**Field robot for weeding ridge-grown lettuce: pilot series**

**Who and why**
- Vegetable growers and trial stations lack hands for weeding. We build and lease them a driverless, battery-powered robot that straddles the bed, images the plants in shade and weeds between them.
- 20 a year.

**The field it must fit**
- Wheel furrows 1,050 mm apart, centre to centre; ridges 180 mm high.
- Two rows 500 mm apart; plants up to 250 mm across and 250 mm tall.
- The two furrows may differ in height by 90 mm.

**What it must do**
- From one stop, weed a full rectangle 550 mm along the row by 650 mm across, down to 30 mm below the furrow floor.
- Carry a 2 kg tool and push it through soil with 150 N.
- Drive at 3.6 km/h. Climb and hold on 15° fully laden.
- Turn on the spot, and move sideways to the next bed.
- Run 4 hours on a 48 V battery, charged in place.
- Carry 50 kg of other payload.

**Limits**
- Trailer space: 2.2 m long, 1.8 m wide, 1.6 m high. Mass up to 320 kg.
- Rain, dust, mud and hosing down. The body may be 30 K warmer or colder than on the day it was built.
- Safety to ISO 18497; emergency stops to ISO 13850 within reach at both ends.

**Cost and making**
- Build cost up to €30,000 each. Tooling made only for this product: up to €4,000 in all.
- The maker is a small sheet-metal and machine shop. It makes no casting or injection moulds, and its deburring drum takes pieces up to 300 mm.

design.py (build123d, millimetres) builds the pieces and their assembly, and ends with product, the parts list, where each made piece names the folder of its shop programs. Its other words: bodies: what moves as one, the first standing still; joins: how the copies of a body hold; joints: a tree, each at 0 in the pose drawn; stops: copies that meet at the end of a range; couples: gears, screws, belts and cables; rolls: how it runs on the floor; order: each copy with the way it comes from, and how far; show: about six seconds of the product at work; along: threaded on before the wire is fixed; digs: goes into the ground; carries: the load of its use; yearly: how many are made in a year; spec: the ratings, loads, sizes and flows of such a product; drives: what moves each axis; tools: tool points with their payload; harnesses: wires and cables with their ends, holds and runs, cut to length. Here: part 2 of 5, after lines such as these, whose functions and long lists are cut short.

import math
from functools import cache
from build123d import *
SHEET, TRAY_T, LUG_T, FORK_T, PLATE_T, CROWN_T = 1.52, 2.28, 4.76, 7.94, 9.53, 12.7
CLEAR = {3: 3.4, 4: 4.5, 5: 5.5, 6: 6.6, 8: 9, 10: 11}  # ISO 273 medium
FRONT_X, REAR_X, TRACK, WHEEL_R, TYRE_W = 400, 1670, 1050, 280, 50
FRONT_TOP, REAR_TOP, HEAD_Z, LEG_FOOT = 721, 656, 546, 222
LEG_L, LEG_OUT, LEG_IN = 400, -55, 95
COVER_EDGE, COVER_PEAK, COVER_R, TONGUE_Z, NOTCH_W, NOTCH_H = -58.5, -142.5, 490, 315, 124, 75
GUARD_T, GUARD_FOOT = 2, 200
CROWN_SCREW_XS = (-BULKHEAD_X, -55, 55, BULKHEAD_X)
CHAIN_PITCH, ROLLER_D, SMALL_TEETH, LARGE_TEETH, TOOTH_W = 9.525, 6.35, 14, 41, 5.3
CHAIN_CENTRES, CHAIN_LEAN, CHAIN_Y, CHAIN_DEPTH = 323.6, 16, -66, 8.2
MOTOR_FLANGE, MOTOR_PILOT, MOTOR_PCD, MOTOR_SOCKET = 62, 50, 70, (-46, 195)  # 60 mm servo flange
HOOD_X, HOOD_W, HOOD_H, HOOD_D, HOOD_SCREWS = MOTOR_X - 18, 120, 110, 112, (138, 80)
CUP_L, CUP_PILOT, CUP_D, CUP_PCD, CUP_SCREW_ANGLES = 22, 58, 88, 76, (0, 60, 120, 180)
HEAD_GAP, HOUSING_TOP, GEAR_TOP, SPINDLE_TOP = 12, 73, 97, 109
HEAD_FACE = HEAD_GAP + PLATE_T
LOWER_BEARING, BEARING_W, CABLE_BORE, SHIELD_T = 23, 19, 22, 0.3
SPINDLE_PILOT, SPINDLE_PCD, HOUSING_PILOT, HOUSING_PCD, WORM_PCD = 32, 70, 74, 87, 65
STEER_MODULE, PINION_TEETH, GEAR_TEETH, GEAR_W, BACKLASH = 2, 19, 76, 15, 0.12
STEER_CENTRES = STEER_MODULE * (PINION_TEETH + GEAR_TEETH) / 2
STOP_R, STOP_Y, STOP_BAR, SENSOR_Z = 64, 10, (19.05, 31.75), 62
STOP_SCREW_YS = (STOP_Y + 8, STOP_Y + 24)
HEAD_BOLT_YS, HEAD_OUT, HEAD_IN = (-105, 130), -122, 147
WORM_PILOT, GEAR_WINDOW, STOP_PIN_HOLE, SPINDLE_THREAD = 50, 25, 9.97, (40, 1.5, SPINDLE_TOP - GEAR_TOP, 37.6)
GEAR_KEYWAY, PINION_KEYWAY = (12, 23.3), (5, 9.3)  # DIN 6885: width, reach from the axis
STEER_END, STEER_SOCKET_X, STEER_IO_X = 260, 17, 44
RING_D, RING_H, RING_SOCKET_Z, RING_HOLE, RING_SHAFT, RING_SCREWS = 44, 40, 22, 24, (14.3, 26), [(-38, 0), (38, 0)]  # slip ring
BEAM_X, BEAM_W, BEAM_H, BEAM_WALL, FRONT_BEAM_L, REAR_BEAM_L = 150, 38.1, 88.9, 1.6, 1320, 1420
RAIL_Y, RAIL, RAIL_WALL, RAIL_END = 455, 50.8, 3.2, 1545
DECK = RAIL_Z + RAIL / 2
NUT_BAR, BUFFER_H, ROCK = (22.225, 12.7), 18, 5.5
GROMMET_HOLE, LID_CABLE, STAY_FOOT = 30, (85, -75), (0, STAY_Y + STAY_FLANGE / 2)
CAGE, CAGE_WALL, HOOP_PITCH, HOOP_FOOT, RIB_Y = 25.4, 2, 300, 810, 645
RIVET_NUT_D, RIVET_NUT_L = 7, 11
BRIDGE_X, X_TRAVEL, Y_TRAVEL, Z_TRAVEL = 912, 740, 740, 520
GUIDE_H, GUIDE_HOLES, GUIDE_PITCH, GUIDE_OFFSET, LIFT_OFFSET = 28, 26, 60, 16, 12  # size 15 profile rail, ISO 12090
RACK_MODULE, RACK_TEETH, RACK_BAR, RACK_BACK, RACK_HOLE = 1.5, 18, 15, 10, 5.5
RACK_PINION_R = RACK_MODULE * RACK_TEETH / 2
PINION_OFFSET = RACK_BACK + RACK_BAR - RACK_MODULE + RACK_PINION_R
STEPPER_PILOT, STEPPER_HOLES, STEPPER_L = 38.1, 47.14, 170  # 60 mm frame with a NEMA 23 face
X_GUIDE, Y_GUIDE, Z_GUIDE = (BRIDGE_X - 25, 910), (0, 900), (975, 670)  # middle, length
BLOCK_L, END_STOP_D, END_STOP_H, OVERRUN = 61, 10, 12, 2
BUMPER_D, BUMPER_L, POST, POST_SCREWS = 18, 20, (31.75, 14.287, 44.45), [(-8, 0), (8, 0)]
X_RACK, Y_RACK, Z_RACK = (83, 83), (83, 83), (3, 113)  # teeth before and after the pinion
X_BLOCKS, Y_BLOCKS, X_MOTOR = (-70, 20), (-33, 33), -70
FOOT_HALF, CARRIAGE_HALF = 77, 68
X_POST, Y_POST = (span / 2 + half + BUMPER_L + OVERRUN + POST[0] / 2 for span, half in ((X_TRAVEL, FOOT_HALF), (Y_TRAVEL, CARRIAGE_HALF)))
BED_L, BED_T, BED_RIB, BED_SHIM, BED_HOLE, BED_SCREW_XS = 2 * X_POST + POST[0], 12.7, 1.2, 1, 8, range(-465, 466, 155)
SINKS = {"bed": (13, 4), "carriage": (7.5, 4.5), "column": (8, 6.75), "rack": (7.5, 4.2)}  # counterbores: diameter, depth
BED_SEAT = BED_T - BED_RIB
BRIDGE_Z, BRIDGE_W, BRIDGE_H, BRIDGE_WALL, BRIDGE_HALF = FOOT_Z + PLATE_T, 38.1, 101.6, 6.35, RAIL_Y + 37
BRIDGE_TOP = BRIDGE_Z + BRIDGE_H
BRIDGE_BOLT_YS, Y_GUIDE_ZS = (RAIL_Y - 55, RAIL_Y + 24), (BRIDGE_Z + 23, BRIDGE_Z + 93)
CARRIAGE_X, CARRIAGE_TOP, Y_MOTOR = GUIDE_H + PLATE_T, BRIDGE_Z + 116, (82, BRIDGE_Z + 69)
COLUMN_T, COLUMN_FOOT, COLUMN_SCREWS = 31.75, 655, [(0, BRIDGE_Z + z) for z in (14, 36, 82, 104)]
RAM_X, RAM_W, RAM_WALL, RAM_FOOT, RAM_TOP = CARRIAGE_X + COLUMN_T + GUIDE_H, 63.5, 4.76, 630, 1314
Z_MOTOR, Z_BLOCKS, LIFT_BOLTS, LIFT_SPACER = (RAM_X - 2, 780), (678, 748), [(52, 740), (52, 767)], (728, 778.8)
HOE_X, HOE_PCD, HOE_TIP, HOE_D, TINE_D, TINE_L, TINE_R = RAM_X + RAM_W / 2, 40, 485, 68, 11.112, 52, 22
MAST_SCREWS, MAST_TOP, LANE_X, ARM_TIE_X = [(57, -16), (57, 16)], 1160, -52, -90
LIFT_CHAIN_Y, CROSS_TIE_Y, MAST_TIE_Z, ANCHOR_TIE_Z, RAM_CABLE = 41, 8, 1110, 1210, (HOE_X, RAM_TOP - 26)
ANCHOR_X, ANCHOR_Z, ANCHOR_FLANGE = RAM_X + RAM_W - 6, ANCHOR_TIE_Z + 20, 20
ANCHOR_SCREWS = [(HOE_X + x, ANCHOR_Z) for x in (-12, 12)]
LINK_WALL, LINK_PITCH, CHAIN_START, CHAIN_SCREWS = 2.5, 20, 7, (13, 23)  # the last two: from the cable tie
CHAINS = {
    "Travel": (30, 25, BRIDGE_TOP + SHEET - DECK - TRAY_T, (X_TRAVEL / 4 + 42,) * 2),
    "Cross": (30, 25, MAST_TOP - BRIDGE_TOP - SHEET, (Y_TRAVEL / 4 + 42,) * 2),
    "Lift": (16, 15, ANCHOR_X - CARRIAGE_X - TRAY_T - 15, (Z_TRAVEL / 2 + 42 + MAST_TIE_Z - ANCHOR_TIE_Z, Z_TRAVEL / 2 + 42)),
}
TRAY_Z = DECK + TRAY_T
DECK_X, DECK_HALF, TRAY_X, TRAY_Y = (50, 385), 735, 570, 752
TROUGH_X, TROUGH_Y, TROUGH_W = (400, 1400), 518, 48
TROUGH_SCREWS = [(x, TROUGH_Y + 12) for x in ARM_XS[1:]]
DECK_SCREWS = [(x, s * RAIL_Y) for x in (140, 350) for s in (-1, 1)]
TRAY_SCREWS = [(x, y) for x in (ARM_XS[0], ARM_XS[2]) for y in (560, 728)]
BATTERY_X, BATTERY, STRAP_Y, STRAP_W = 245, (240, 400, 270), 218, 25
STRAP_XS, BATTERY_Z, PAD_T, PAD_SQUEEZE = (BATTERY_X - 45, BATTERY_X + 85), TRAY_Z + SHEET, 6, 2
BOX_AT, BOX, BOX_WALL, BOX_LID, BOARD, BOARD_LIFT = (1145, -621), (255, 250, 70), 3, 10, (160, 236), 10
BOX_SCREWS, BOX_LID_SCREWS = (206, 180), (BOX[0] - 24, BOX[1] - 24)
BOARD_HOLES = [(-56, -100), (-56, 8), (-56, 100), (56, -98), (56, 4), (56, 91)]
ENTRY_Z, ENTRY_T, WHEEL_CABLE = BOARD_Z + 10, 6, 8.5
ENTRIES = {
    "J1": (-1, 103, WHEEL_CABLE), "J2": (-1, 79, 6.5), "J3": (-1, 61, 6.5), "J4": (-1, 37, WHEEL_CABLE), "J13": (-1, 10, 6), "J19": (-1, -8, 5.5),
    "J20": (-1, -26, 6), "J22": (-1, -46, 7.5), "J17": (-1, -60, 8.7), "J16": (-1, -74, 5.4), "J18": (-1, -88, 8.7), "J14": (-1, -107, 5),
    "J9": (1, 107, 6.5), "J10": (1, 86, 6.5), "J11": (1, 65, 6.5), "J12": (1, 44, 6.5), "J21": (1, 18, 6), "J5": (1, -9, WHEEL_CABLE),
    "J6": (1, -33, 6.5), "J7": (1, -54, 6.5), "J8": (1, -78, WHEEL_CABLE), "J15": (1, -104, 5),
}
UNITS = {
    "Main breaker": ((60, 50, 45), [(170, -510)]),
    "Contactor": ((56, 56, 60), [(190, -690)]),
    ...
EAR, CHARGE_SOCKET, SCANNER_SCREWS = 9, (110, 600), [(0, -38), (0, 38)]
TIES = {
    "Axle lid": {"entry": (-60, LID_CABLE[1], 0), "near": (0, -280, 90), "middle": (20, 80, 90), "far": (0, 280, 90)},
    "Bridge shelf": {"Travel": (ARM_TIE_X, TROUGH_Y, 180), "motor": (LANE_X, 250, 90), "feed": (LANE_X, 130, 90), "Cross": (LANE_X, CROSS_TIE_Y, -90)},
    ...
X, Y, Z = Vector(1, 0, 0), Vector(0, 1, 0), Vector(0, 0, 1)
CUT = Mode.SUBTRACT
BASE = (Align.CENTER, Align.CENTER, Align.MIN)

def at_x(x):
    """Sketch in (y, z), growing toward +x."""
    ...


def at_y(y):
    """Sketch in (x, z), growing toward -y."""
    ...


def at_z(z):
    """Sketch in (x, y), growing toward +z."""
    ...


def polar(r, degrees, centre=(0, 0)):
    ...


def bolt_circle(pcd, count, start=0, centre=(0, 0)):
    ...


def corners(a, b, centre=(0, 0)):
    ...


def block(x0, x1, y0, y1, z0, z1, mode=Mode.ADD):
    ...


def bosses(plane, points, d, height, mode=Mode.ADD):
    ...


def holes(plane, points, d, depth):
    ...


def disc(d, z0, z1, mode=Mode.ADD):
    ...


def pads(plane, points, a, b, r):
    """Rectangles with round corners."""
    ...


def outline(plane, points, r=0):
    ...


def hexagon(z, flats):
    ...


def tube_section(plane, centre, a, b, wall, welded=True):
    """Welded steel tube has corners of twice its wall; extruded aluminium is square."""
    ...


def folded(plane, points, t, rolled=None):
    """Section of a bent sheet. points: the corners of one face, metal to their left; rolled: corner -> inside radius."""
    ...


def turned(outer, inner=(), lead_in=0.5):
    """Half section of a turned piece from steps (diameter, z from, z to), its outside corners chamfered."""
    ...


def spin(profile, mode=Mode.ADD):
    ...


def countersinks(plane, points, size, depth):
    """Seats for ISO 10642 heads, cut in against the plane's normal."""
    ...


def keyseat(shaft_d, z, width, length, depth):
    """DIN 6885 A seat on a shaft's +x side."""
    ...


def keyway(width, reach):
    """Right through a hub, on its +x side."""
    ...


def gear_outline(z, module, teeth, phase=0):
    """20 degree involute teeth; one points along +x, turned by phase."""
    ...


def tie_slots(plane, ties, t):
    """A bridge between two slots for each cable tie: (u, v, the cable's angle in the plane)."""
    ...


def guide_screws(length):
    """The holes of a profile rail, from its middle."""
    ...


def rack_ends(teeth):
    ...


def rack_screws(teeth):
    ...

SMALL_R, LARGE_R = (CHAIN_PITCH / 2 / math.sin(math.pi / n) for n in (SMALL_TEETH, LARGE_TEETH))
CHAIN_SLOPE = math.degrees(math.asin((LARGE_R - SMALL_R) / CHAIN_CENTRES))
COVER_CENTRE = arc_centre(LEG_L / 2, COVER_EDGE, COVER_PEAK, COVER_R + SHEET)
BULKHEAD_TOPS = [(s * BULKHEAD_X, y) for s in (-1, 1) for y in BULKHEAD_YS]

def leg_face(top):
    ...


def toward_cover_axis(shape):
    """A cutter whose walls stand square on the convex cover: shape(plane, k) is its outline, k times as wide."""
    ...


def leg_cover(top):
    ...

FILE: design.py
def make_rear_leg_face():
    return leg_face(REAR_TOP)


def make_front_leg_cover():
    return leg_cover(FRONT_TOP)


def make_rear_leg_cover():
    return leg_cover(REAR_TOP)


def make_leaf_guard():
    """A plastic skirt behind the cover's tongue: it brushes the crop and keeps leaves out of the chain."""
    right = [(125, GUARD_FOOT), (160, GUARD_FOOT + 35), (184, 330), (192, 430), (192, HEAD_Z - 10)]
    shape = right + [(-x, z) for x, z in right[::-1]]
    with BuildPart() as part:
        bosses(at_z(GUARD_FOOT - 5), [(0, COVER_CENTRE)], 2 * COVER_R, HEAD_Z)
        holes(at_z(GUARD_FOOT - 5), [(0, COVER_CENTRE)], 2 * (COVER_R - GUARD_T), HEAD_Z)
        add(toward_cover_axis(lambda plane, k: outline(plane, [(k * x, z) for x, z in shape])), mode=Mode.INTERSECT)
    return part.part


def make_motor_hood():
    wall = 2.5
    with BuildPart() as part:
        extrude(pads(at_z(0), [(0, 0)], HOOD_W, HOOD_H - 6, 26), HOOD_D)
        fillet(part.edges().group_by(Axis.Z)[-1], 14)
        extrude(pads(at_z(0), [(0, 0)], HOOD_SCREWS[0] + 16, HOOD_H - 4, 10), 4)
        with BuildPart(mode=CUT) as room:
            extrude(pads(at_z(0), [(0, 0)], HOOD_W - 2 * wall, HOOD_H - 6 - 2 * wall, 26 - wall), HOOD_D - wall)
            fillet(room.edges().group_by(Axis.Z)[-1], 14 - wall)
        holes(at_z(0), corners(*HOOD_SCREWS), CLEAR[4], 4)
    return part.part


def make_fork_crown():
    out, inner = LEG_OUT + FORK_T, LEG_IN - FORK_T
    with BuildPart() as part:
        block(-LEG_L / 2 + 2, LEG_L / 2 - 2, out, inner, -CROWN_T, 0)
        disc(SPINDLE_PILOT, -CROWN_T, 0, CUT)
        holes(at_z(0), bolt_circle(SPINDLE_PCD, 6), 8, -CROWN_T)
        holes(at_z(0), BULKHEAD_TOPS, CLEAR[6], -CROWN_T)
        for y, depth in ((out, -16), (inner, 16)):
            holes(at_y(y), [(x, -CROWN_T / 2) for x in CROWN_SCREW_XS], 6, depth)
    return part.part


# Along the axle, z is the leg's -y: 0 in the wheel's plane
AXLE_HEAD, AXLE_STEP, AXLE_END, HUB_KEY, SPROCKET_KEY = 7 - LEG_IN, -LEG_OUT - 7, 86, (-20, 8, 7, 56), (66.5, 6, 6, 32)
WHEEL_AXLE = turned([(32, -LEG_IN - 3, AXLE_HEAD), (25, AXLE_HEAD, AXLE_STEP - 0.5), (19.98, AXLE_STEP - 0.5, AXLE_END - 0.5)])
AXLE_KEYSEATS = [(25, HUB_KEY[0], HUB_KEY[1], HUB_KEY[3], 4), (20, SPROCKET_KEY[0], SPROCKET_KEY[1], SPROCKET_KEY[3], 3.5)]
AXLE_SCREW_HOLE = (8, 19)
BEARING_CUP = turned([(CUP_PILOT - 0.05, 0, FORK_T), (CUP_D, FORK_T, CUP_L)], [(42, 0, 7), (51.98, 7, CUP_L)])  # seal; 6205-2RS, pressed in N7


def make_wheel_axle():
    with BuildPart() as part:
        spin(WHEEL_AXLE)
        for seat in AXLE_KEYSEATS:
            keyseat(*seat)
        disc(AXLE_SCREW_HOLE[0], AXLE_END - 0.5 - AXLE_SCREW_HOLE[1], AXLE_END, CUT)
    return part.part


HUB_SPAN, HUB_D, HUB_KEYWAY = (AXLE_STEP + CHAIN_Y, AXLE_END + CHAIN_Y), 32, (6, 12.8)
SPROCKET_HUB = turned([(HUB_D, HUB_SPAN[0], -9), (42, -9, -TOOTH_W / 2), (HUB_D - 0.1, -TOOTH_W / 2, HUB_SPAN[1])], [(20, *HUB_SPAN)])


def make_sprocket_hub():  # the plate wheel is welded on from the outer side; the seal runs on the inner
    with BuildPart() as part:
        spin(SPROCKET_HUB)
        keyway(*HUB_KEYWAY)
    return part.part


def make_bearing_cup():
    with BuildPart() as part:
        spin(BEARING_CUP)
        holes(at_z(FORK_T), [polar(CUP_PCD / 2, angle) for angle in CUP_SCREW_ANGLES], 6, CUP_L)
    return part.part


# ---------------------------------------------------------------- steering head

UPPER_BEARING, GEAR_KEY = HOUSING_TOP - BEARING_W, (85, 12, 8, 22)
GEAR_SEAT, GEAR_BORE, THREAD_CREST = 39.99, 40.02, 39.9  # 40 h6 for the upper cone and the gear, H7 in the gear; M40 x 1.5 6g
STEERING_SPINDLE = turned([(SPINDLE_PILOT - 0.05, -8, 0), (92, 0, 10), (50, 10, LOWER_BEARING), (40, LOWER_BEARING, UPPER_BEARING - 4), (GEAR_SEAT, UPPER_BEARING - 2, GEAR_TOP - 3),
                           (SPINDLE_THREAD[3], GEAR_TOP - 3, GEAR_TOP), (THREAD_CREST, GEAR_TOP, SPINDLE_TOP)], [(CABLE_BORE, -8, SPINDLE_TOP)])
SPINDLE_KEYSEAT = (40, GEAR_KEY[0], GEAR_KEY[1], GEAR_KEY[3] + GEAR_KEY[1], 5)
CONE_SPAN = (LOWER_BEARING + BEARING_W, UPPER_BEARING)
CONE_SPACER = turned([(49, *CONE_SPAN)], [(40.2, *CONE_SPAN)])
STEERING_HOUSING = turned([(HOUSING_PILOT - 0.05, HEAD_GAP + 2, HEAD_FACE), (100, HEAD_FACE, HOUSING_TOP)],
                          [(68, HEAD_GAP + 2, LOWER_BEARING + BEARING_W), (62, LOWER_BEARING + BEARING_W, UPPER_BEARING), (68, UPPER_BEARING, HOUSING_TOP)])  # 32008
STEERING_GEAR = turned([(52, HOUSING_TOP + SHIELD_T, GEAR_TOP - GEAR_W), (STEER_MODULE * (GEAR_TEETH + 2), GEAR_TOP - GEAR_W, GEAR_TOP)], [(GEAR_BORE, HOUSING_TOP + SHIELD_T, GEAR_TOP)])
PINION_SPAN = (GEAR_TOP - GEAR_W - 1, GEAR_TOP + 1)
STEERING_PINION = turned([(STEER_MODULE * (PINION_TEETH + 2), *PINION_SPAN)], [(14, *PINION_SPAN)])


def make_steering_spindle():
    with BuildPart() as part:
        spin(STEERING_SPINDLE)
        keyseat(*SPINDLE_KEYSEAT)
        countersinks(at_z(10), bolt_circle(SPINDLE_PCD, 6), 8, 10)
    return part.part


def make_cone_spacer():
    """Faced to suit its pair of bearings: it sets their preload, so that the locknut can clamp the gear hard."""
    with BuildPart() as part:
        spin(CONE_SPACER)
    return part.part


def make_steering_housing():
    with BuildPart() as part:
        spin(STEERING_HOUSING)
        holes(at_z(HEAD_FACE), bolt_circle(HOUSING_PCD, 6, 30), CLEAR[6], HOUSING_TOP)
    return part.part


def make_steering_plate():
    with BuildPart() as part:
        under = at_z(HEAD_GAP)
        extrude(pads(under, [(0, (HEAD_OUT + HEAD_IN) / 2)], 2 * BEAM_X + BEAM_W, HEAD_IN - HEAD_OUT, 10), PLATE_T)
        holes(under, [(0, 0)], HOUSING_PILOT, PLATE_T)
        holes(under, bolt_circle(HOUSING_PCD, 6, 30), 6, PLATE_T)
        holes(under, [(0, STEER_CENTRES)], WORM_PILOT, PLATE_T)
        holes(under, bolt_circle(WORM_PCD, 4, 45, (0, STEER_CENTRES)), CLEAR[6], PLATE_T)
        holes(under, [(s * STOP_R, y) for s in (-1, 1) for y in STOP_SCREW_YS], CLEAR[6], PLATE_T)
        holes(under, [(s * BEAM_X, y) for s in (-1, 1) for y in HEAD_BOLT_YS], CLEAR[10], PLATE_T)
    return part.part


def make_steering_gear():
    with BuildPart() as part:
        spin(STEERING_GEAR)
        extrude(gear_outline(0, STEER_MODULE, GEAR_TEETH), SPINDLE_TOP, dir=Z, mode=Mode.INTERSECT)
        keyway(*GEAR_KEYWAY)
        holes(at_z(GEAR_TOP), bolt_circle(96, 6), GEAR_WINDOW, -GEAR_W)
        holes(at_z(GEAR_TOP), [(0, -STOP_R)], STOP_PIN_HOLE, -GEAR_W)  # stop pin, pressed
    return part.part


def make_steering_pinion():
    with BuildPart() as part:
        spin(STEERING_PINION)
        extrude(gear_outline(0, STEER_MODULE, PINION_TEETH), SPINDLE_TOP, dir=Z, mode=Mode.INTERSECT)
        keyway(*PINION_KEYWAY)
    return part.part


def make_stop_block():
    with BuildPart() as part:
        block(-STOP_BAR[0] / 2, STOP_BAR[0] / 2, STOP_Y, STOP_Y + STOP_BAR[1], HEAD_FACE, HOUSING_TOP + 3)
        holes(at_z(HEAD_FACE), [(0, y) for y in STOP_SCREW_YS], 6, 15)
        holes(at_y(STOP_Y), [(0, SENSOR_Z)], 8, -STOP_BAR[1])  # M8 x 1, IEC 60947-5-2
    return part.part


# ---------------------------------------------------------------- gantry

X_PINION_Y = PINION_OFFSET - RAIL_Y
X_GUIDE_Y = RAIL_Y + GUIDE_OFFSET
BED_RIB_YS, BED_PINION = (7.5 - GUIDE_OFFSET, RACK_BACK), X_GUIDE[0] - BRIDGE_X - X_MOTOR
CROSS_BLOCK_SCREWS = [p for y in Y_BLOCKS for z in Y_GUIDE_ZS for p in corners(GUIDE_HOLES, GUIDE_HOLES, (y, z))]
LIFT_BLOCK_SCREWS = [p for z in Z_BLOCKS for p in corners(GUIDE_HOLES, GUIDE_HOLES, (LIFT_OFFSET, z))]
LIFT_STOPS = [(LIFT_OFFSET - 14, z + s * (OVERRUN + (BLOCK_L + END_STOP_D) / 2)) for z, s in ((Z_BLOCKS[0], -1), (Z_BLOCKS[1] + Z_TRAVEL, 1))]
FOOT_ENDS = [sum(X_BLOCKS) / 2 + s * FOOT_HALF for s in (-1, 1)]
RACK_KEYWAY = (3, 6.4)  # DIN 6885: width, reach from the axis
RACK_PINION = turned([(2 * (RACK_PINION_R + RACK_MODULE), 1, RACK_BAR), (22, RACK_BAR, 27)], [(10, 1, 27)])


def stepper_seat(plane, centre):
    holes(plane, [centre], STEPPER_PILOT + 0.3, PLATE_T)
    holes(plane, corners(STEPPER_HOLES, STEPPER_HOLES, centre), 4, PLATE_T)


def make_guide_bed():
    """Both seats are milled in one set-up, and rail and rack are pushed against the rib between them; its y points inboard.

    The two beds are shimmed level on the welded frame. The second floats on its screws until the bridge has been run along it.
    """
    with BuildPart() as part:
        block(-BED_L / 2, BED_L / 2, -RAIL / 2, RAIL / 2, 0, BED_SEAT)
        block(-BED_L / 2, BED_L / 2, *BED_RIB_YS, BED_SEAT, BED_T)
        holes(at_z(BED_T), [(x, 0) for x in BED_SCREW_XS], BED_HOLE, -BED_T)
        holes(at_z(BED_T), [(x, 0) for x in BED_SCREW_XS], SINKS["bed"][0], -SINKS["bed"][1])
        holes(at_z(0), [(x, -GUIDE_OFFSET) for x in guide_screws(X_GUIDE[1])], 4, BED_SEAT)
        holes(at_z(0), [(BED_PINION + x, RACK_BACK + RACK_HOLE) for x in rack_screws(X_RACK)], 4, BED_SEAT)
        holes(at_z(0), [(s * X_POST + x, -GUIDE_OFFSET) for s in (-1, 1) for x, _ in POST_SCREWS], 6, BED_SEAT)
    return part.part


def make_bumper_post():
    with BuildPart() as part:
        Box(*POST, align=BASE)
        holes(at_z(0), POST_SCREWS, CLEAR[6], POST[2])
    return part.part


def make_bridge_foot():
    """Drawn for the near side; the far one, which carries the motor, is the same, turned over."""
    (front, rear), inboard, heel = FOOT_ENDS, X_PINION_Y + 35, 22 - X_GUIDE_Y
    shape = [(front, -BRIDGE_HALF), (rear, -BRIDGE_HALF), (rear, heel), (0, heel), (0, inboard), (front, inboard)]
    with BuildPart() as part:
        under = at_z(-PLATE_T / 2)
        extrude(outline(under, shape, 5), PLATE_T)
        stepper_seat(under, (X_MOTOR, X_PINION_Y))
        holes(under, [p for x in X_BLOCKS for p in corners(GUIDE_HOLES, GUIDE_HOLES, (x, -X_GUIDE_Y))], CLEAR[4], PLATE_T)
        holes(under, [(-BRIDGE_W / 2, -y) for y in BRIDGE_BOLT_YS], 6, PLATE_T)
        for x, depth in zip(FOOT_ENDS, (12, -12)):  # bumpers
            holes(at_x(x), [(-X_GUIDE_Y, 0)], 5, depth)
    return part.part


def make_bridge():
    with BuildPart() as part:
        extrude(tube_section(at_y(0), (-BRIDGE_W / 2, BRIDGE_Z + BRIDGE_H / 2), BRIDGE_W, BRIDGE_H, BRIDGE_WALL, False), BRIDGE_HALF, both=True)
        holes(at_z(BRIDGE_Z), [(-BRIDGE_W / 2, s * y) for y in BRIDGE_BOLT_YS for s in (-1, 1)], CLEAR[6], BRIDGE_H)
        holes(at_x(0), [(Y_GUIDE[0] + y, z) for y in guide_screws(Y_GUIDE[1]) for z in Y_GUIDE_ZS], 4, -BRIDGE_WALL)
        holes(at_x(0), [(s * Y_POST + y, Y_GUIDE_ZS[0]) for s in (-1, 1) for y, _ in POST_SCREWS], 6, -BRIDGE_WALL)
        holes(at_x(0), [(Y_MOTOR[0] + y, Y_MOTOR[1] - PINION_OFFSET + RACK_BACK + RACK_HOLE) for y in rack_screws(Y_RACK)], 4, -BRIDGE_WALL)
    return part.part


SPACER_D, SPACER_WALL, SPACER_PLAY = 12.7, 3, 0.6  # the play takes the scatter of the box section and of the saw


def make_bridge_spacer():
    """The bridge's wall bears its bolts at 6 N m; the spacer inside keeps an overtightened one from crushing it."""
    with BuildPart() as part:
        disc(SPACER_D, 0, BRIDGE_H - 2 * BRIDGE_WALL - SPACER_PLAY)
        disc(SPACER_D - 2 * SPACER_WALL, 0, BRIDGE_H, CUT)
    return part.part


def make_bridge_shelf():
    """The cross chain's trough, with an arm for the travel chain's moving end."""
    wall, arm, tip = LANE_X - 23, ARM_TIE_X - 38, TROUGH_Y + 20
    shape = [(-BRIDGE_W, 300), (-2, 300), (-2, tip), (arm, tip), (arm, TROUGH_Y - 25), (-BRIDGE_W, RAIL_Y)]
    with BuildPart() as part:
        extrude(folded(at_y(320), [(wall, BRIDGE_TOP + 18), (wall, BRIDGE_TOP), (-2, BRIDGE_TOP)], SHEET), 320 + BRIDGE_HALF, dir=-Y)
        extrude(outline(at_z(BRIDGE_TOP), shape, 4), SHEET)
        holes(at_z(BRIDGE_TOP), [(-BRIDGE_W / 2, s * y) for y in BRIDGE_BOLT_YS for s in (-1, 1)], CLEAR[6], SHEET)
        tie_slots(at_z(BRIDGE_TOP), TIES["Bridge shelf"], SHEET)
    return part.part


def make_carriage_plate():
    foot, lobe = BRIDGE_Z + 2, (Y_MOTOR[0] + 32, Y_MOTOR[1] - 32)
    shape = [(-CARRIAGE_HALF, foot), (CARRIAGE_HALF, foot), (CARRIAGE_HALF, lobe[1]), lobe, (lobe[0], CARRIAGE_TOP), (-CARRIAGE_HALF, CARRIAGE_TOP)]
    with BuildPart() as part:
        face = at_x(GUIDE_H)
        extrude(outline(face, shape, 4), PLATE_T)
        stepper_seat(face, Y_MOTOR)
        holes(face, COLUMN_SCREWS, 8, PLATE_T)
        holes(face, CROSS_BLOCK_SCREWS, CLEAR[4], PLATE_T)
        holes(at_x(CARRIAGE_X), CROSS_BLOCK_SCREWS, SINKS["carriage"][0], -SINKS["carriage"][1])
        for s in (-1, 1):  # bumpers
            holes(at_y(s * CARRIAGE_HALF), [(GUIDE_H + PLATE_T / 2, Y_GUIDE_ZS[0])], 5, s * 12)
    return part.part


def make_column():
    """Carries the lift's blocks far enough down for the hoe to reach below the wheels."""
    with BuildPart() as part:
        face = at_x(CARRIAGE_X)
        block(CARRIAGE_X, CARRIAGE_X + COLUMN_T, -RAM_W / 2, RAM_W / 2, COLUMN_FOOT, CARRIAGE_TOP)
        holes(face, COLUMN_SCREWS, CLEAR[8], COLUMN_T)
        holes(face, LIFT_BLOCK_SCREWS, CLEAR[4], COLUMN_T)
        holes(face, LIFT_BLOCK_SCREWS, *SINKS["column"])
        holes(at_y(-RAM_W / 2), LIFT_BOLTS, 6, -21)
        holes(at_z(CARRIAGE_TOP), MAST_SCREWS, 5, -14)
    return part.part


def make_lift_spacer():
    with BuildPart() as part:
        block(CARRIAGE_X, CARRIAGE_X + COLUMN_T, -RAM_W / 2, -RAM_W / 2 - GUIDE_H, *LIFT_SPACER)
        holes(at_y(-RAM_W / 2), LIFT_BOLTS, CLEAR[6], GUIDE_H)
    return part.part


def make_lift_motor_plate():
    (x, z), (low, high) = Z_MOTOR, LIFT_SPACER
    shape = [(CARRIAGE_X, low), (x + 33, low), (x + 33, z + 33), (x - 33, z + 33), (x - 33, high), (CARRIAGE_X, high)]
    with BuildPart() as part:
        face = at_y(-RAM_W / 2 - GUIDE_H)
        extrude(outline(face, shape, 4), PLATE_T)
        stepper_seat(face, Z_MOTOR)
        holes(face, LIFT_BOLTS, CLEAR[6], PLATE_T)
    return part.part


def make_cable_mast():
    """Stands on the column, and carries the cross chain's moving end and the lift chain's fixed one."""
    section = [(LANE_X - 20, MAST_TOP - TRAY_T), (CARRIAGE_X, MAST_TOP - TRAY_T), (CARRIAGE_X, CARRIAGE_TOP), (CARRIAGE_X + COLUMN_T, CARRIAGE_TOP)]
    with BuildPart() as part:
        extrude(folded(at_y(LIFT_CHAIN_Y + 13), section, TRAY_T), LIFT_CHAIN_Y + 13 + RAM_W / 2, dir=-Y)
        block(CARRIAGE_X, RAM_X, RAM_W / 2 - 4, RAM_W, CARRIAGE_TOP, CARRIAGE_TOP + 10, CUT)  # the lift chain passes
        holes(at_z(CARRIAGE_TOP), MAST_SCREWS, CLEAR[5], TRAY_T)
        tie_slots(at_x(CARRIAGE_X), TIES["Cable mast"], TRAY_T)
        tie_slots(at_z(MAST_TOP - TRAY_T), TIES["Mast top"], TRAY_T)
    return part.part


def make_chain_anchor():
    """Carries the lift chain's moving end on the ram's side: the room behind the ram is left for the bumpers' stroke."""
    side, edge, back, low = RAM_W / 2, LIFT_CHAIN_Y + 9.5, ANCHOR_X + TRAY_T, ANCHOR_Z - ANCHOR_FLANGE / 2
    nuts_z = ANCHOR_TIE_Z - sum(CHAIN_SCREWS) / 2
    with BuildPart() as part:
        face = at_x(ANCHOR_X)
        extrude(folded(at_z(low), [(ANCHOR_SCREWS[0][0] - 8, side), (back, side), (back, edge)], TRAY_T), ANCHOR_FLANGE, dir=Z)
        block(ANCHOR_X, back, LIFT_CHAIN_Y - 3, edge, nuts_z, low)  # the tie goes round this neck, which also relieves the bend
        extrude(pads(face, [(edge - 9, nuts_z)], 18, 26, 2), TRAY_T)
        holes(at_y(side), ANCHOR_SCREWS, CLEAR[4], -TRAY_T)
        tie_slots(face, TIES["Chain anchor"], TRAY_T)
    return part.part


HOE_SPIGOT, HOE_HOUSING_L, HOE_BEARING = 30, 62, (17, 30, 7)  # 6903-2RS, over a lip seal of the same size
HOE_FACE, HOE_FOOT = RAM_FOOT + HOE_SPIGOT, HOE_TIP + TINE_L - 2
HOE_HOUSING_Z = HOE_FACE - HOE_HOUSING_L
HOUSING_SCREWS = [(out, RAM_FOOT + z) for out in (X, Y, -Y) for z in (8, 21)]  # the way each faces, its height
LIFT_RACK_X = Z_MOTOR[0] + PINION_OFFSET


def make_ram():
    """A box section, with the hoe's gearmotor and its lead inside."""
    with BuildPart() as part:
        extrude(tube_section(at_z(RAM_FOOT), (HOE_X, 0), RAM_W, RAM_W, RAM_WALL, False), RAM_TOP - RAM_FOOT)
        holes(at_x(RAM_X), [(LIFT_OFFSET, Z_GUIDE[0] + z) for z in guide_screws(Z_GUIDE[1])] + LIFT_STOPS, 4, RAM_WALL)
        holes(at_y(-RAM_W / 2), [(LIFT_RACK_X - RACK_BACK - RACK_HOLE, Z_MOTOR[1] + z) for z in rack_screws(Z_RACK)], 4, -RAM_WALL)
        holes(at_y(RAM_W / 2), ANCHOR_SCREWS, 4, RAM_WALL)
        holes(at_y(RAM_W / 2), [RAM_CABLE], GROMMET_HOLE, RAM_WALL)
        for out, z in HOUSING_SCREWS:
            holes(Plane((HOE_X, 0, z), z_dir=out), [(0, 0)], CLEAR[6], RAM_W)
    return part.part


def make_rack_pinion():
    with BuildPart() as part:
        spin(RACK_PINION)
        extrude(gear_outline(0, RACK_MODULE, RACK_TEETH), GUIDE_H, dir=Z, mode=Mode.INTERSECT)
        keyway(*RACK_KEYWAY)
        holes(at_y(0), [(0, 21)], 5, 12)
    return part.part


HOE_SHANK_D, HOE_SHANK_L, HOE_SOCKET, HOE_BORE = 28.575, 45, (17, 37), (12, 24)  # bores: diameter, depth
HOE_BOLT_Z, HOE_BOLT_HOLE, HOE_PIN_Z, HOE_PIN_D, HOE_SHOULDER = HOE_FOOT + 27, 5.1, HOE_FACE - 15, 4, HOE_HOUSING_Z + 2 * HOE_BEARING[2]
PIN_WAY_D, PIN_WAY_ANGLE = 7, 22.5  # across the housing, between its screws: punch and anvil reach the spring pin
HOE_SHANK = turned([(HOE_SHANK_D, 0, HOE_SHANK_L)])
HOE_TINE = [(0, 0), (TINE_D / 2, 0), (TINE_D / 2, TINE_L - 22), (1.5, TINE_L), (0, TINE_L)]
HOE_SPINDLE = turned([(HOE_SOCKET[0] - 0.05, HOE_FOOT + 10, HOE_HOUSING_Z - 5), (HOE_BEARING[0], HOE_HOUSING_Z - 3, HOE_SHOULDER), (21, HOE_SHOULDER, HOE_FACE - 5)])
HOE_HOUSING = turned([(57, 0, HOE_HOUSING_L - HOE_SPIGOT), (RAM_W - 2 * RAM_WALL - 0.1, HOE_HOUSING_L - HOE_SPIGOT, HOE_HOUSING_L)],
                     [(HOE_BEARING[1] - 0.02, 0, 2 * HOE_BEARING[2]), (24, 2 * HOE_BEARING[2], HOE_HOUSING_L - 4), (26.03, HOE_HOUSING_L - 4, HOE_HOUSING_L)])


def make_hoe_housing():
    """Pilots the gearmotor and carries a sealed bearing in line with it, which takes the soil's side load."""
    with BuildPart() as part:
        spin(HOE_HOUSING)
        holes(at_z(0), bolt_circle(HOE_PCD, 4, 45), CLEAR[5], HOE_HOUSING_L)
        for out, z in HOUSING_SCREWS:
            holes(Plane((0, 0, z - HOE_HOUSING_Z), z_dir=out), [(0, 0)], 6, RAM_W)
        across = Plane((0, 0, HOE_PIN_Z - HOE_HOUSING_Z), z_dir=polar(1, PIN_WAY_ANGLE))
        holes(across.offset(-RAM_W / 2), [(0, 0)], PIN_WAY_D, RAM_W)
    return part.part


def make_hoe_spindle():
    with BuildPart() as part:
        spin(HOE_SPINDLE)
        disc(HOE_BORE[0], HOE_FACE - 5 - HOE_BORE[1], HOE_FACE, CUT)
        holes(at_x(-15), [(0, HOE_PIN_Z)], HOE_PIN_D, 30)
        holes(at_x(-15), [(0, HOE_BOLT_Z)], HOE_BOLT_HOLE, 30)
    return part.part


def make_hoe_shank():
    """A socket that one cross bolt holds on the spindle, below the seal."""
    with BuildPart() as part:
        spin(HOE_SHANK)
        disc(HOE_SOCKET[0], HOE_SHANK_L - HOE_SOCKET[1], HOE_SHANK_L, CUT)
        holes(at_x(-15), [(0, HOE_BOLT_Z - HOE_FOOT)], HOE_BOLT_HOLE, 30)
    return part.part

def make_hoe_disc():
    with BuildPart() as part:
        disc(HOE_D, -LUG_T, 0)
        holes(at_z(0), bolt_circle(2 * TINE_R, 4, 45), 11.5, -LUG_T)
    return part.part


def make_hoe_tine():
    with BuildPart() as part:
        spin(HOE_TINE)
    return part.part


# ---------------------------------------------------------------- trays and power box


def ear_points(name):
    size, places = UNITS[name]
    return [(x + s * (size[0] / 2 + EAR), y) for x, y in places for s in (-1, 1)]


STRAP_SCREWS = [(x, s * STRAP_Y) for x in STRAP_XS for s in (-1, 1)]
DECK_UNITS = ("Main breaker", "Contactor", "Solar charger", "Charge fuse holder", "Crop camera", "Crop lamp")
TRAY_UNITS = ("Computer", "Satellite receiver", "Router")


def make_battery_deck():
    front, rear = DECK_X
    with BuildPart() as part:
        extrude(folded(at_y(0), [(front, DECK + 35), (front, DECK), (rear, DECK), (rear, DECK + 35)], TRAY_T), DECK_HALF, both=True)
        for s in (-1, 1):  # the rear flange ends where cables leave the deck
            block(rear - 8, rear, s * (RAIL_Y + 30), s * DECK_HALF, DECK, DECK + 35, CUT)
        under = at_z(DECK)
        holes(under, DECK_SCREWS, 5, TRAY_T)
        holes(under, STRAP_SCREWS, 6.4, TRAY_T)  # M5 clinch nuts
        holes(under, [p for name in DECK_UNITS for p in ear_points(name)], 5.4, TRAY_T)  # M4 clinch nuts
        holes(under, UNITS["Crop camera"][1] + UNITS["Main breaker"][1], 31, TRAY_T)
        holes(under, [CHARGE_SOCKET], 22.3, TRAY_T)
        extrude(pads(under, UNITS["Crop lamp"][1], 62, 36, 4), TRAY_T, mode=CUT)
        tie_slots(under, TIES["Battery deck"], TRAY_T)
    return part.part


def make_battery_cradle():
    """Its lips hold the battery fore and aft; the straps hold it sideways and down."""
    front, rear = (BATTERY_X + s * (BATTERY[0] / 2 + 2 * SHEET + 0.5) for s in (-1, 1))
    with BuildPart() as part:
        extrude(folded(at_y(0), [(front, TRAY_Z + 25), (front, TRAY_Z), (rear, TRAY_Z), (rear, TRAY_Z + 25)], SHEET), STRAP_Y + 12, both=True)
        holes(at_z(TRAY_Z), STRAP_SCREWS, 6, SHEET)
    return part.part


def make_battery_strap():
    y, top = BATTERY[1] / 2 + 1, BATTERY[2] + PAD_T - PAD_SQUEEZE
    with BuildPart() as part:
        section = [(-STRAP_Y - 10, 0), (-y, 0), (-y, top), (y, top), (y, 0), (STRAP_Y + 10, 0)]
        extrude(folded(at_x(0), section, TRAY_T), STRAP_W / 2, both=True)
        holes(at_z(0), [(0, -STRAP_Y), (0, STRAP_Y)], 6, TRAY_T)
    return part.part


def side_tray(side, inner, rear, nuts, ties):
    section = [(side * inner, DECK), (side * TRAY_Y, DECK), (side * TRAY_Y, DECK + 13.5)]
    with BuildPart() as part:
        extrude(folded(at_x(TRAY_X), section[::side], TRAY_T), rear - TRAY_X, dir=X)
        holes(at_z(DECK), [(x, side * y) for x, y in TRAY_SCREWS], 5, TRAY_T)
        holes(at_z(DECK), nuts, 5.4, TRAY_T)  # M4 clinch nuts
        tie_slots(at_z(DECK), ties, TRAY_T)
    return part.part


POWER_NUTS, COMPUTER_NUTS = corners(*BOX_SCREWS, BOX_AT) + ear_points("Brake chopper"), [p for name in TRAY_UNITS for p in ear_points(name)]


def make_power_tray():
    return side_tray(-1, RAIL_Y + 35, 1430, POWER_NUTS, TIES["Power tray"])


def make_computer_tray():
    return side_tray(1, TROUGH_Y + TROUGH_W / 2 + 3, 1325, COMPUTER_NUTS, TIES["Computer tray"])


def make_cable_trough():
    near, far = TROUGH_Y - TROUGH_W / 2, TROUGH_Y + TROUGH_W / 2
    with BuildPart() as part:
        extrude(folded(at_x(TROUGH_X[0]), [(near, DECK + 20), (near, DECK), (far, DECK), (far, DECK + 20)], TRAY_T), TROUGH_X[1] - TROUGH_X[0], dir=X)
        holes(at_z(DECK), TROUGH_SCREWS, 5, TRAY_T)
        tie_slots(at_z(DECK), TIES["Cable trough"], TRAY_T)
    return part.part


def entry_strip(which):
    """Rubber on the box's end: its holes are 12% small, so it grips and seals each cable."""
    with BuildPart() as part:
        extrude(pads(at_x(0), [(0, 0)], BOX[1] - 14, 28, 3), which * ENTRY_T)
        for end, y, d in ENTRIES.values():
            if end == which:
                holes(at_x(0), [(y, 0)], round(0.88 * d, 1), which * ENTRY_T)
    return part.part


def make_front_entry_strip():
    return entry_strip(-1)


def make_rear_entry_strip():
    return entry_strip(1)


def make_power_board():
    with BuildPart() as part:
        block(-BOARD[0] / 2, BOARD[0] / 2, -BOARD[1] / 2, BOARD[1] / 2, 0, 1.6)
        holes(at_z(0), BOARD_HOLES, 3.2, 1.6)
    return part.part


# ---------------------------------------------------------------- bought parts

HEADS = {  # size -> head diameter, head height, key
    "ISO4762": {3: (5.5, 3, 2.5), 4: (7, 4, 3), 5: (8.5, 5, 4), 6: (10, 6, 5)},
    "ISO7380": {4: (7.6, 2.2, 2.5), 5: (9.5, 2.75, 3), 6: (10.5, 3.3, 4), 8: (14, 4.4, 5), 10: (17.5, 5.5, 6)},
    "ISO10642": {4: (8.96, 0, 2.5), 8: (17.92, 0, 5)},
    "TAPPING": {4.2: (8, 3.1, 2.5)},
}


def make_screw(standard, size, length):
    head, high, key = HEADS[standard][size]
    crown = {"ISO4762": [(size / 2, 0), (head / 2, 0), (head / 2, high)], "ISO10642": [(size / 2, (size - head) / 2), (head / 2, 0)]}
    dome = [(size / 2, 0), (head / 2, 0), (head / 2, 0.15 * high), (0.45 * head, 0.4 * high), (0.21 * head, high)]
    with BuildPart() as part:
        spin([(0, -length), (size / 2 - 0.5, -length), (size / 2, 0.5 - length), *crown.get(standard, dome), (0, high)])
        extrude(hexagon(high, key), -0.45 * size, mode=CUT)
    return part.part


def make_set_screw():
    with BuildPart() as part:
        disc(5, -6, 0)
        extrude(hexagon(0, 2.5), -2.5, mode=CUT)
    return part.part


def make_ring(bore, outside, width):
    with BuildPart() as part:
        disc(outside, 0, width)
        disc(bore, 0, width, CUT)
    return part.part


def make_pin(d, length):
    with BuildPart() as part:
        disc(d, 0, length)
    return part.part


def make_nut(size, flats, high, insert=0):
    with BuildPart() as part:
        extrude(hexagon(0, flats), high)
        if insert:
            disc(flats - 0.8, high, high + insert)
        disc(size, 0, high + insert, CUT)
    return part.part


def make_clinch_nut(size, shank, body):
    with BuildPart() as part:
        disc(body, 0, 2)
        disc(shank, -0.9, 0)
        disc(size, -0.9, 2, CUT)
    return part.part


def make_rivet_nut():  # as upset behind the tube's wall
    with BuildPart() as part:
        spin(turned([(RIVET_NUT_D, 0, CAGE_WALL), (9, CAGE_WALL, 4.5), (RIVET_NUT_D, 4.5, RIVET_NUT_L)], [(5.8, 0, 4), (5, 4, RIVET_NUT_L)], 0.2))
    return part.part


def make_locknut(size, outside, high):  # its three locking screws are left off
    with BuildPart() as part:
        spin(turned([(outside, 0, high)], [(size, 0, high)]))
        with PolarLocations(outside / 2, 4):
            Box(5, 6, 3 * high, mode=CUT)
    return part.part


def make_key(width, high, length):  # DIN 6885 A
    with BuildPart() as part:
        with BuildSketch(at_x(0)):
            SlotOverall(length, width, rotation=90)
        extrude(amount=high)
    return part.part


def make_square_key(width, high, length):  # DIN 6885 B
    with BuildPart() as part:
        block(0, high, -width / 2, width / 2, -length / 2, length / 2)
    return part.part


def make_lip_seal(bore, outside, width):  # DIN 3760, as fitted: its rubber case comes 0.15 to 0.35 over the bore
    r, out = bore / 2, outside / 2
    with BuildPart() as part:
        spin([(r + 1, 0), (out, 0), (out, width), (out - 1.5, width), (out - 1.5, 1.5), (r + 2, 1.5), (r + 2, width - 1), (r, width - 1), (r, width - 3)])
    return part.part


def make_taper_cone():  # 32008, with its rollers
    with BuildPart() as part:
        spin([(20, 0), (31, 0), (31.8, 4.5), (28.3, 18), (25, 18), (25, BEARING_W), (20, BEARING_W)])
    return part.part


def make_taper_cup():
    with BuildPart() as part:
        spin([(31.85, 4.5), (34, 4.5), (34, BEARING_W), (28.1, BEARING_W)])
    return part.part


def make_bearing_shield():
    with BuildPart() as part:
        spin([(20.05, 0), (33, 0), (33, -4.45), (33 + SHIELD_T, -4.45), (33 + SHIELD_T, SHIELD_T), (20.05, SHIELD_T)])
    return part.part


RIM_R = 234  # ISO 457 rim


def make_wheel():
    with BuildPart() as part:
        ends = (CUP_L - LEG_IN, -LEG_OUT - CUP_L)
        spin(turned([(33.4, ends[0], ends[0] + 2), (44, ends[0] + 2, -29), (76, -29, -21), (44, -21, 21), (76, 21, 29), (33.4, 29, ends[1])], [(25.02, *ends)]))
        keyway(8, 15.8)
        spin([(RIM_R - 18, -6), (RIM_R - 10, -16), (RIM_R, -16), (RIM_R, 16), (RIM_R - 10, 16), (RIM_R - 18, 6)])
        spokes = []
        for k in range(32):
            side, lead = (1, -1)[k % 2], (1, -1)[k // 2 % 2]
            root, tip = Vector(*polar(32, 11.25 * k + 45 * lead), side * (25 + 2 * lead)), Vector(*polar(RIM_R - 15, 11.25 * k), 0)
            spokes.append(Solid.make_cylinder(1.3, (tip - root).length, Plane(root, z_dir=tip - root)))
        add(spokes)
    return part.part


def make_tyre():
    r, knobs = TYRE_W / 2, 44
    carcass = WHEEL_R - 2.4 - r
    with BuildPart() as part:
        spin([(RIM_R, -16), *[polar(r, lean, (carcass, 0)) for lean in range(-108, 109, 36)], (RIM_R, 16)])
        rows = [(-54, 0), (-18, 0.5), (18, 0), (54, 0.5)]  # degrees off the crown, stagger
        with Locations(*[Rot(0, 0, (k + stagger) * 360 / knobs) * Pos(carcass, 0, 0) * Rot(0, lean, 0) * Pos(r, 0, 0) for lean, stagger in rows for k in range(knobs)]):
            Box(4.4, 20, 10)
    return part.part


def sprocket_plate(teeth, pitch_r):
    """ISO 606 teeth about z = 0, with a roller seat on +x."""
    step, seat = 360 / teeth, ROLLER_D / 2 + 0.1
    with BuildSketch(at_z(-TOOTH_W / 2)) as sketch:
        with BuildLine():
            for k in range(teeth):
                a, centre = k * step, polar(pitch_r, k * step)
                arc = ThreePointArc(*[polar(seat, a + 180 + turn, centre) for turn in (62, 0, -62)])
                after = polar(seat, a + step + 242, polar(pitch_r, a + step))
                Polyline(arc @ 1, polar(pitch_r + 2.3, a + 0.43 * step), polar(pitch_r + 2.3, a + 0.57 * step), after)
        make_face()
    extrude(sketch.sketch, TOOTH_W, dir=Z)


def make_wheel_sprocket():
    with BuildPart() as part:
        sprocket_plate(LARGE_TEETH, LARGE_R)
        disc(HUB_D, -TOOTH_W, TOOTH_W, CUT)
        holes(at_z(-TOOTH_W), bolt_circle(CUP_PCD, 6), 13, 2 * TOOTH_W)  # a key reaches the bearing cup's screws
    return part.part


def make_motor_sprocket():
    with BuildPart() as part:
        sprocket_plate(SMALL_TEETH, SMALL_R)
        disc(30, 0, 14)
        disc(14, -TOOTH_W, 14, CUT)
        keyway(*PINION_KEYWAY)
        holes(at_y(0), [(0, 10)], 5, 16)
    return part.part


def make_chain():
    """The wheel's sprocket is at the origin, the motor's on -x."""
    small = (-CHAIN_CENTRES, 0)
    wrap = 90 + CHAIN_SLOPE
    on_large = [polar(LARGE_R, k * 360 / LARGE_TEETH) for k in range(-11, 12)]
    on_small = [polar(SMALL_R, 180 + k * 360 / SMALL_TEETH, small) for k in range(-3, 4)]
    a, b = Vector(*on_large[-1]), Vector(*on_small[0])
    spans = [(p.X, s * p.Y) for k in range(1, 34) for p in [a + (b - a) * k / 34] for s in (-1, 1)]
    with BuildPart() as part:
        with BuildSketch(at_z(2.86), at_z(-5.36)):  # link plates
            for grow, mode in ((CHAIN_DEPTH / 2, Mode.ADD), (-CHAIN_DEPTH / 2, CUT)):
                with BuildLine():
                    large = ThreePointArc(*[polar(LARGE_R + grow, angle) for angle in (-wrap, 0, wrap)])
                    little = ThreePointArc(*[polar(SMALL_R + grow, angle, small) for angle in (wrap, 180, -wrap)])
                    Line(large @ 1, little @ 0)
                    Line(little @ 1, large @ 0)
                make_face(mode=mode)
        extrude(amount=2.5, dir=Z)
        bosses(at_z(-2.86), on_large + on_small + spans, ROLLER_D, 5.72)
    return part.part


def socket(plane, point, d, high=8):
    """A round socket that stands on a housing; its mouth is at its top."""
    bosses(plane, [point], d, high)
    holes(plane.offset(high), [point], d - 3, -math.copysign(3, high))


def make_wheel_gearmotor():
    """Flange on z = 0; gearhead, motor, brake, then encoder and driver toward -z."""
    with BuildPart() as part:
        disc(MOTOR_PILOT - 0.04, 0, 3)
        extrude(pads(at_z(0), [(0, 0)], MOTOR_FLANGE, MOTOR_FLANGE, 6), -12)
        disc(60, -78, -12)
        extrude(pads(at_z(-78), [(0, 0)], 60, 60, 5), -16)
        extrude(pads(at_z(-94), [(0, 0)], 60, 60, 12), -78)
        disc(57, -203, -172)
        block(-5, 5, 26, 42, -191, -185)  # the brake's hand release
        extrude(pads(at_z(-203), [(-15, 0)], 90, 60, 6), -40)
        socket(at_z(-203), (MOTOR_SOCKET[0], 0), 14)
        holes(at_z(0), bolt_circle(MOTOR_PCD, 4, 45), 5, -11)
        disc(17.1, -25, 3, CUT)
    return part.part


def keyed_shaft(root, shoulder, end):
    disc(17, root, shoulder)
    disc(13.98, shoulder, end)
    block(0, 9, -2.5, 2.5, shoulder + 1, end - 1)


def make_wheel_gearmotor_shaft():
    seat = LEG_OUT + FORK_T - CHAIN_Y
    with BuildPart() as part:
        keyed_shaft(-24.9, seat - TOOTH_W / 2, seat + 14)
    return part.part


def make_steering_gearmotor():
    """In the steering head's coordinates: a size 30 worm box, its stepper lying inboard."""
    middle = HEAD_FACE + 29
    with BuildPart() as part:
        extrude(pads(at_z(HEAD_FACE), [(8, STEER_CENTRES)], 96, 80, 10), 58)
        bosses(at_z(HEAD_FACE), [(0, STEER_CENTRES)], WORM_PILOT - 0.04, -2.5)
        bosses(at_y(STEER_CENTRES + 40), [(30, middle)], 44, -12)
        extrude(pads(at_y(STEER_CENTRES + 52), [(30, middle)], 57, 57, 8), -80)
        extrude(pads(at_y(STEER_END), [(30, middle)], 57, 57, 3), STEER_END - STEER_CENTRES - 132)
        socket(at_y(STEER_END), (STEER_SOCKET_X, middle), 12, -8)
        socket(at_y(STEER_END), (STEER_IO_X, SENSOR_Z), 8, -8)
        holes(at_z(HEAD_FACE), bolt_circle(WORM_PCD, 4, 45, (0, STEER_CENTRES)), 6, 13)
        holes(at_z(HEAD_FACE + 5), [(0, STEER_CENTRES)], 17.1, 53)
    return part.part


def make_steering_gearmotor_shaft():
    with BuildPart() as part:
        keyed_shaft(HEAD_FACE + 5.1, PINION_SPAN[0], PINION_SPAN[1] - 0.5)
        disc(6, PINION_SPAN[1] - 14, PINION_SPAN[1], CUT)
    return part.part


def make_limit_switch():
    with BuildPart() as part:
        disc(8, 0, 37)
        extrude(hexagon(STOP_BAR[1] - 0.5, 13), 4)
    return part.part


def make_slip_ring():
    """The part that stands still: flange on z = 0, socket on +y."""
    with BuildPart() as part:
        disc(RING_D, 0, RING_H)
        extrude(pads(at_z(0), [(0, 0)], 2 * RING_SCREWS[1][0] + 14, 20, 6), 3)
        socket(at_y(RING_D / 2 - 2), (0, RING_SOCKET_Z), 14, -10)
        holes(at_z(0), RING_SCREWS, CLEAR[4], 3)
        disc(RING_SHAFT[0] + 0.1, 0, RING_H - 6, CUT)
    return part.part


def make_slip_ring_rotor():
    with BuildPart() as part:
        disc(RING_SHAFT[0], -RING_SHAFT[1], RING_H - 6.1)
    return part.part


def make_stepper():
    """Face on z = 0, body toward +z, socket on +y."""
    with BuildPart() as part:
        disc(STEPPER_PILOT, -1.6, 0)
        extrude(pads(at_z(0), [(0, 0)], 60, 60, 4), STEPPER_L)
        extrude(pads(at_z(6), corners(58, 58), 22, 22, 5), STEPPER_L, mode=CUT)
        holes(at_z(0), corners(STEPPER_HOLES, STEPPER_HOLES), CLEAR[4], 6)
        socket(at_y(30), (0, STEPPER_L - 15), 12, -8)
        disc(10.1, -1.6, 30, CUT)
    return part.part


def make_stepper_shaft():
    with BuildPart() as part:
        disc(9.98, -35, 29.9)
        block(0, RACK_KEYWAY[1] - 0.2, -RACK_KEYWAY[0] / 2, RACK_KEYWAY[0] / 2, -33, -11)
    return part.part


def make_hoe_gearmotor():
    with BuildPart() as part:
        disc(26, -3, 0)
        disc(52, 0, 62)
        extrude(pads(at_z(62), [(0, 0)], 46, 46, 8), 88)
        disc(12, 150, 158)
        holes(at_z(0), bolt_circle(HOE_PCD, 4, 45), 5, 10)
        disc(12.1, -3, 30, CUT)
    return part.part


def make_hoe_gearmotor_shaft():
    with BuildPart() as part:
        disc(HOE_BORE[0] - 0.03, -25, 29.9)
        holes(at_x(-15), [(0, HOE_PIN_Z - HOE_FACE)], HOE_PIN_D, 30)
    return part.part


def make_bumper():
    with BuildPart() as part:
        spin([(0, -8), (2.5, -8), (2.5, 0), (BUMPER_D / 2, 0), (BUMPER_D / 2, 8), (6, BUMPER_L), (0, BUMPER_L)])
    return part.part


def make_guide_rail(length):
    with BuildPart() as part:
        right = [(7.5, 0), (7.5, 5), (5.5, 7), (5.5, 9), (7.5, 11), (7.5, 15)]
        extrude(outline(at_x(0), right + [(-y, z) for y, z in right[::-1]]), length / 2, both=True)
        holes(at_z(0), [(x, 0) for x in guide_screws(length)], CLEAR[4], 15)
        holes(at_z(15), [(x, 0) for x in guide_screws(length)], 7.5, -5.3)
    return part.part


def make_guide_block():
    with BuildPart() as part:
        block(-20, 20, -17, 17, 4.3, GUIDE_H)
        block(-BLOCK_L / 2, BLOCK_L / 2, -16.5, 16.5, 4.8, GUIDE_H - 3)
        right = [(7.55, 0), (7.55, 5.02), (5.55, 7.02), (5.55, 8.98), (7.55, 10.98), (7.55, 15.05)]
        extrude(outline(at_x(0), right + [(-y, z) for y, z in right[::-1]]), 31, both=True, mode=CUT)
        holes(at_z(GUIDE_H), corners(GUIDE_HOLES, GUIDE_HOLES), 4, -6)
    return part.part


def make_rack(teeth):
    """Along x, with a tooth at x = 0; its back is on y = 0."""
    start, end = rack_ends(teeth)
    pitch, slope = math.pi * RACK_MODULE, math.tan(math.radians(20))
    root = RACK_BAR - 2.25 * RACK_MODULE
    tip_half, root_half = pitch / 4 - RACK_MODULE * slope, pitch / 4 + 1.25 * RACK_MODULE * slope
    gap = [(tip_half, RACK_BAR), (root_half, root), (pitch - root_half, root), (pitch - tip_half, RACK_BAR)]
    top = [(k * pitch + x, y) for k in range(-teeth[0], teeth[1]) for x, y in gap]
    with BuildPart() as part:
        extrude(outline(at_z(0), [(start, 0), (start, RACK_BAR), *top, (end, RACK_BAR), (end, 0)]), RACK_BAR)
        holes(at_z(0), [(x, RACK_HOLE) for x in rack_screws(teeth)], CLEAR[4], RACK_BAR)
        holes(at_z(RACK_BAR), [(x, RACK_HOLE) for x in rack_screws(teeth)], SINKS["rack"][0], -SINKS["rack"][1])
    return part.part


def make_energy_chain(name, moving):  # its links are drawn as two halves, one on each body
    """Its strand lies on z = 0 and runs from the cable tie along +x; the bend rises, or falls from a strand that lies on top."""
    width, high, span, lengths = CHAINS[name]
    length, turn = lengths[moving], -1 if moving and name != "Lift" else 1
    middle = (high + turn * span) / 2
    with BuildPart() as part:
        for half, inset, mode in ((width / 2, 0, Mode.ADD), (width / 2 - 3, LINK_WALL, CUT)):
            with BuildSketch(at_y(0)):
                with BuildLine():
                    bends = [TangentArc((length, z), (length + abs(middle - z), middle), tangent=(1, 0)) for z in (inset, high - inset)]
                    Polyline(bends[0] @ 0, (CHAIN_START, inset), (CHAIN_START, high - inset), bends[1] @ 0)
                    Line(bends[0] @ 1, bends[1] @ 1)
                make_face()
            extrude(amount=half, both=True, mode=mode)
        block(CHAIN_START, CHAIN_START + 24, 3 - width / 2, width / 2 - 3, LINK_WALL, high, CUT)
        block(-CHAIN_START, CHAIN_START, -3, 3, 0, LINK_WALL)  # the tongue for the cable tie
        countersinks(at_z(LINK_WALL), [(x, 0) for x in CHAIN_SCREWS], 4, high)
        extrude(pads(at_z(0), [(x, 0) for x in range(CHAIN_START + 36, int(length) - 6, LINK_PITCH)], 12, width - 8, 1), high, mode=CUT)
    return part.part


def make_grease_nipple():
    with BuildPart() as part:
        spin([(0, -5.5), (3, -5.5), (3, 3), (2.4, 5), (3.25, 7.5), (2, 10), (0, 10)])
        extrude(hexagon(0, 7), 3)
    return part.part


def make_terminal_boot(stud, stud_length):
    """Pushed onto a post's stud, over nut and lug; the cable leaves along +x."""
    with BuildPart() as part:
        disc(25, 0, 17)
        block(0, 26, -10, 10, 0, 17)
        disc(21, 0, 9, CUT)
        block(stud / 2 + 1.5, 26, -8, 8, 0, 15, CUT)
        disc(stud - 0.6, 0, stud_length, CUT)
    return part.part


def make_buffer():
    with BuildPart() as part:
        spin([(0, -BUFFER_H), (14, -BUFFER_H), (19, -4), (19, 0), (3, 0), (3, 12), (0, 12)])
    return part.part


def make_grommet(sheet):
    with BuildPart() as part:
        spin(turned([(32, -2, 0), (GROMMET_HOLE, 0, sheet), (36, sheet, sheet + 2)], [(22, -2, sheet + 2)], 0.4))
    return part.part


def make_foam_pad():
    with BuildPart() as part:
        Box(STRAP_W, 80, PAD_T, align=BASE)
    return part.part


def make_tie_mount():
    with BuildPart() as part:
        block(-10, 10, -10, 10, 0, 1.5)
        block(-6, 6, -3, 3, 1.5, 5)
        block(-3, 3, -3, 3, 1.5, 3.5, CUT)
    return part.part


BATTERY_POSTS = [(-85, -160), (20, -160)]  # plus, minus
BATTERY_PORT = (20, 150)


def make_battery():
    with BuildPart() as part:
        extrude(pads(at_z(0), [(0, 0)], *BATTERY[:2], 10), BATTERY[2])
        fillet(part.edges().group_by(Axis.Z)[-1], 5)
        bosses(at_z(BATTERY[2]), BATTERY_POSTS, 20, 6)
        bosses(at_z(BATTERY[2]), BATTERY_POSTS, 8, 20)
        socket(at_z(BATTERY[2]), BATTERY_PORT, 18)
    return part.part


def make_power_box():
    """Its ends and floor are drilled to order."""
    (a, b, high), posts = BOX, corners(*BOX_LID_SCREWS)
    with BuildPart() as part:
        extrude(pads(at_z(0), [(0, 0)], a, b, 6), high)
        extrude(pads(at_z(BOX_WALL), [(0, 0)], a - 2 * BOX_WALL, b - 2 * BOX_WALL, 3), high, mode=CUT)
        extrude(pads(at_z(high), corners(a - 20, b - 20), 18, 18, 5), -20)
        bosses(at_z(0), BOARD_HOLES, 6.4, BOARD_LIFT)
        holes(at_z(high), posts, 4, -14)
        holes(at_z(BOARD_LIFT), BOARD_HOLES, 3, -7)
        holes(at_z(0), corners(*BOX_SCREWS), CLEAR[4], BOX_WALL)
        for end, y, d in ENTRIES.values():
            holes(at_x(end * a / 2), [(y, ENTRY_Z - TRAY_Z)], d + 3, -end * BOX_WALL)
    return part.part


def make_power_box_lid():  # its gasket lies in a groove of the rim and isn't drawn
    a, b, _ = BOX
    with BuildPart() as part:
        extrude(pads(at_z(0), [(0, 0)], a, b, 6), BOX_LID)
        extrude(pads(at_z(0), [(0, 0)], a - 40, b - 2 * BOX_WALL - 6, 3), BOX_LID - BOX_WALL, mode=CUT)
        holes(at_z(0), corners(*BOX_LID_SCREWS), CLEAR[4], BOX_LID)
    return part.part


def unit_case(name, r=4):
    """A boxed unit, standing on two ears."""
    (a, b, high), _ = UNITS[name]
    extrude(pads(at_z(0), [(0, 0)], a, b, r), high)
    extrude(pads(at_z(0), [(0, 0)], a + 4 * EAR - 4, b / 2, 3), 3)
    holes(at_z(0), [(s * (a / 2 + EAR), 0) for s in (-1, 1)], CLEAR[4], 3)
    return a, b, high


POST_Y, LUG_ROOM = 14, 1.5  # a cable lug lies under each post's nut
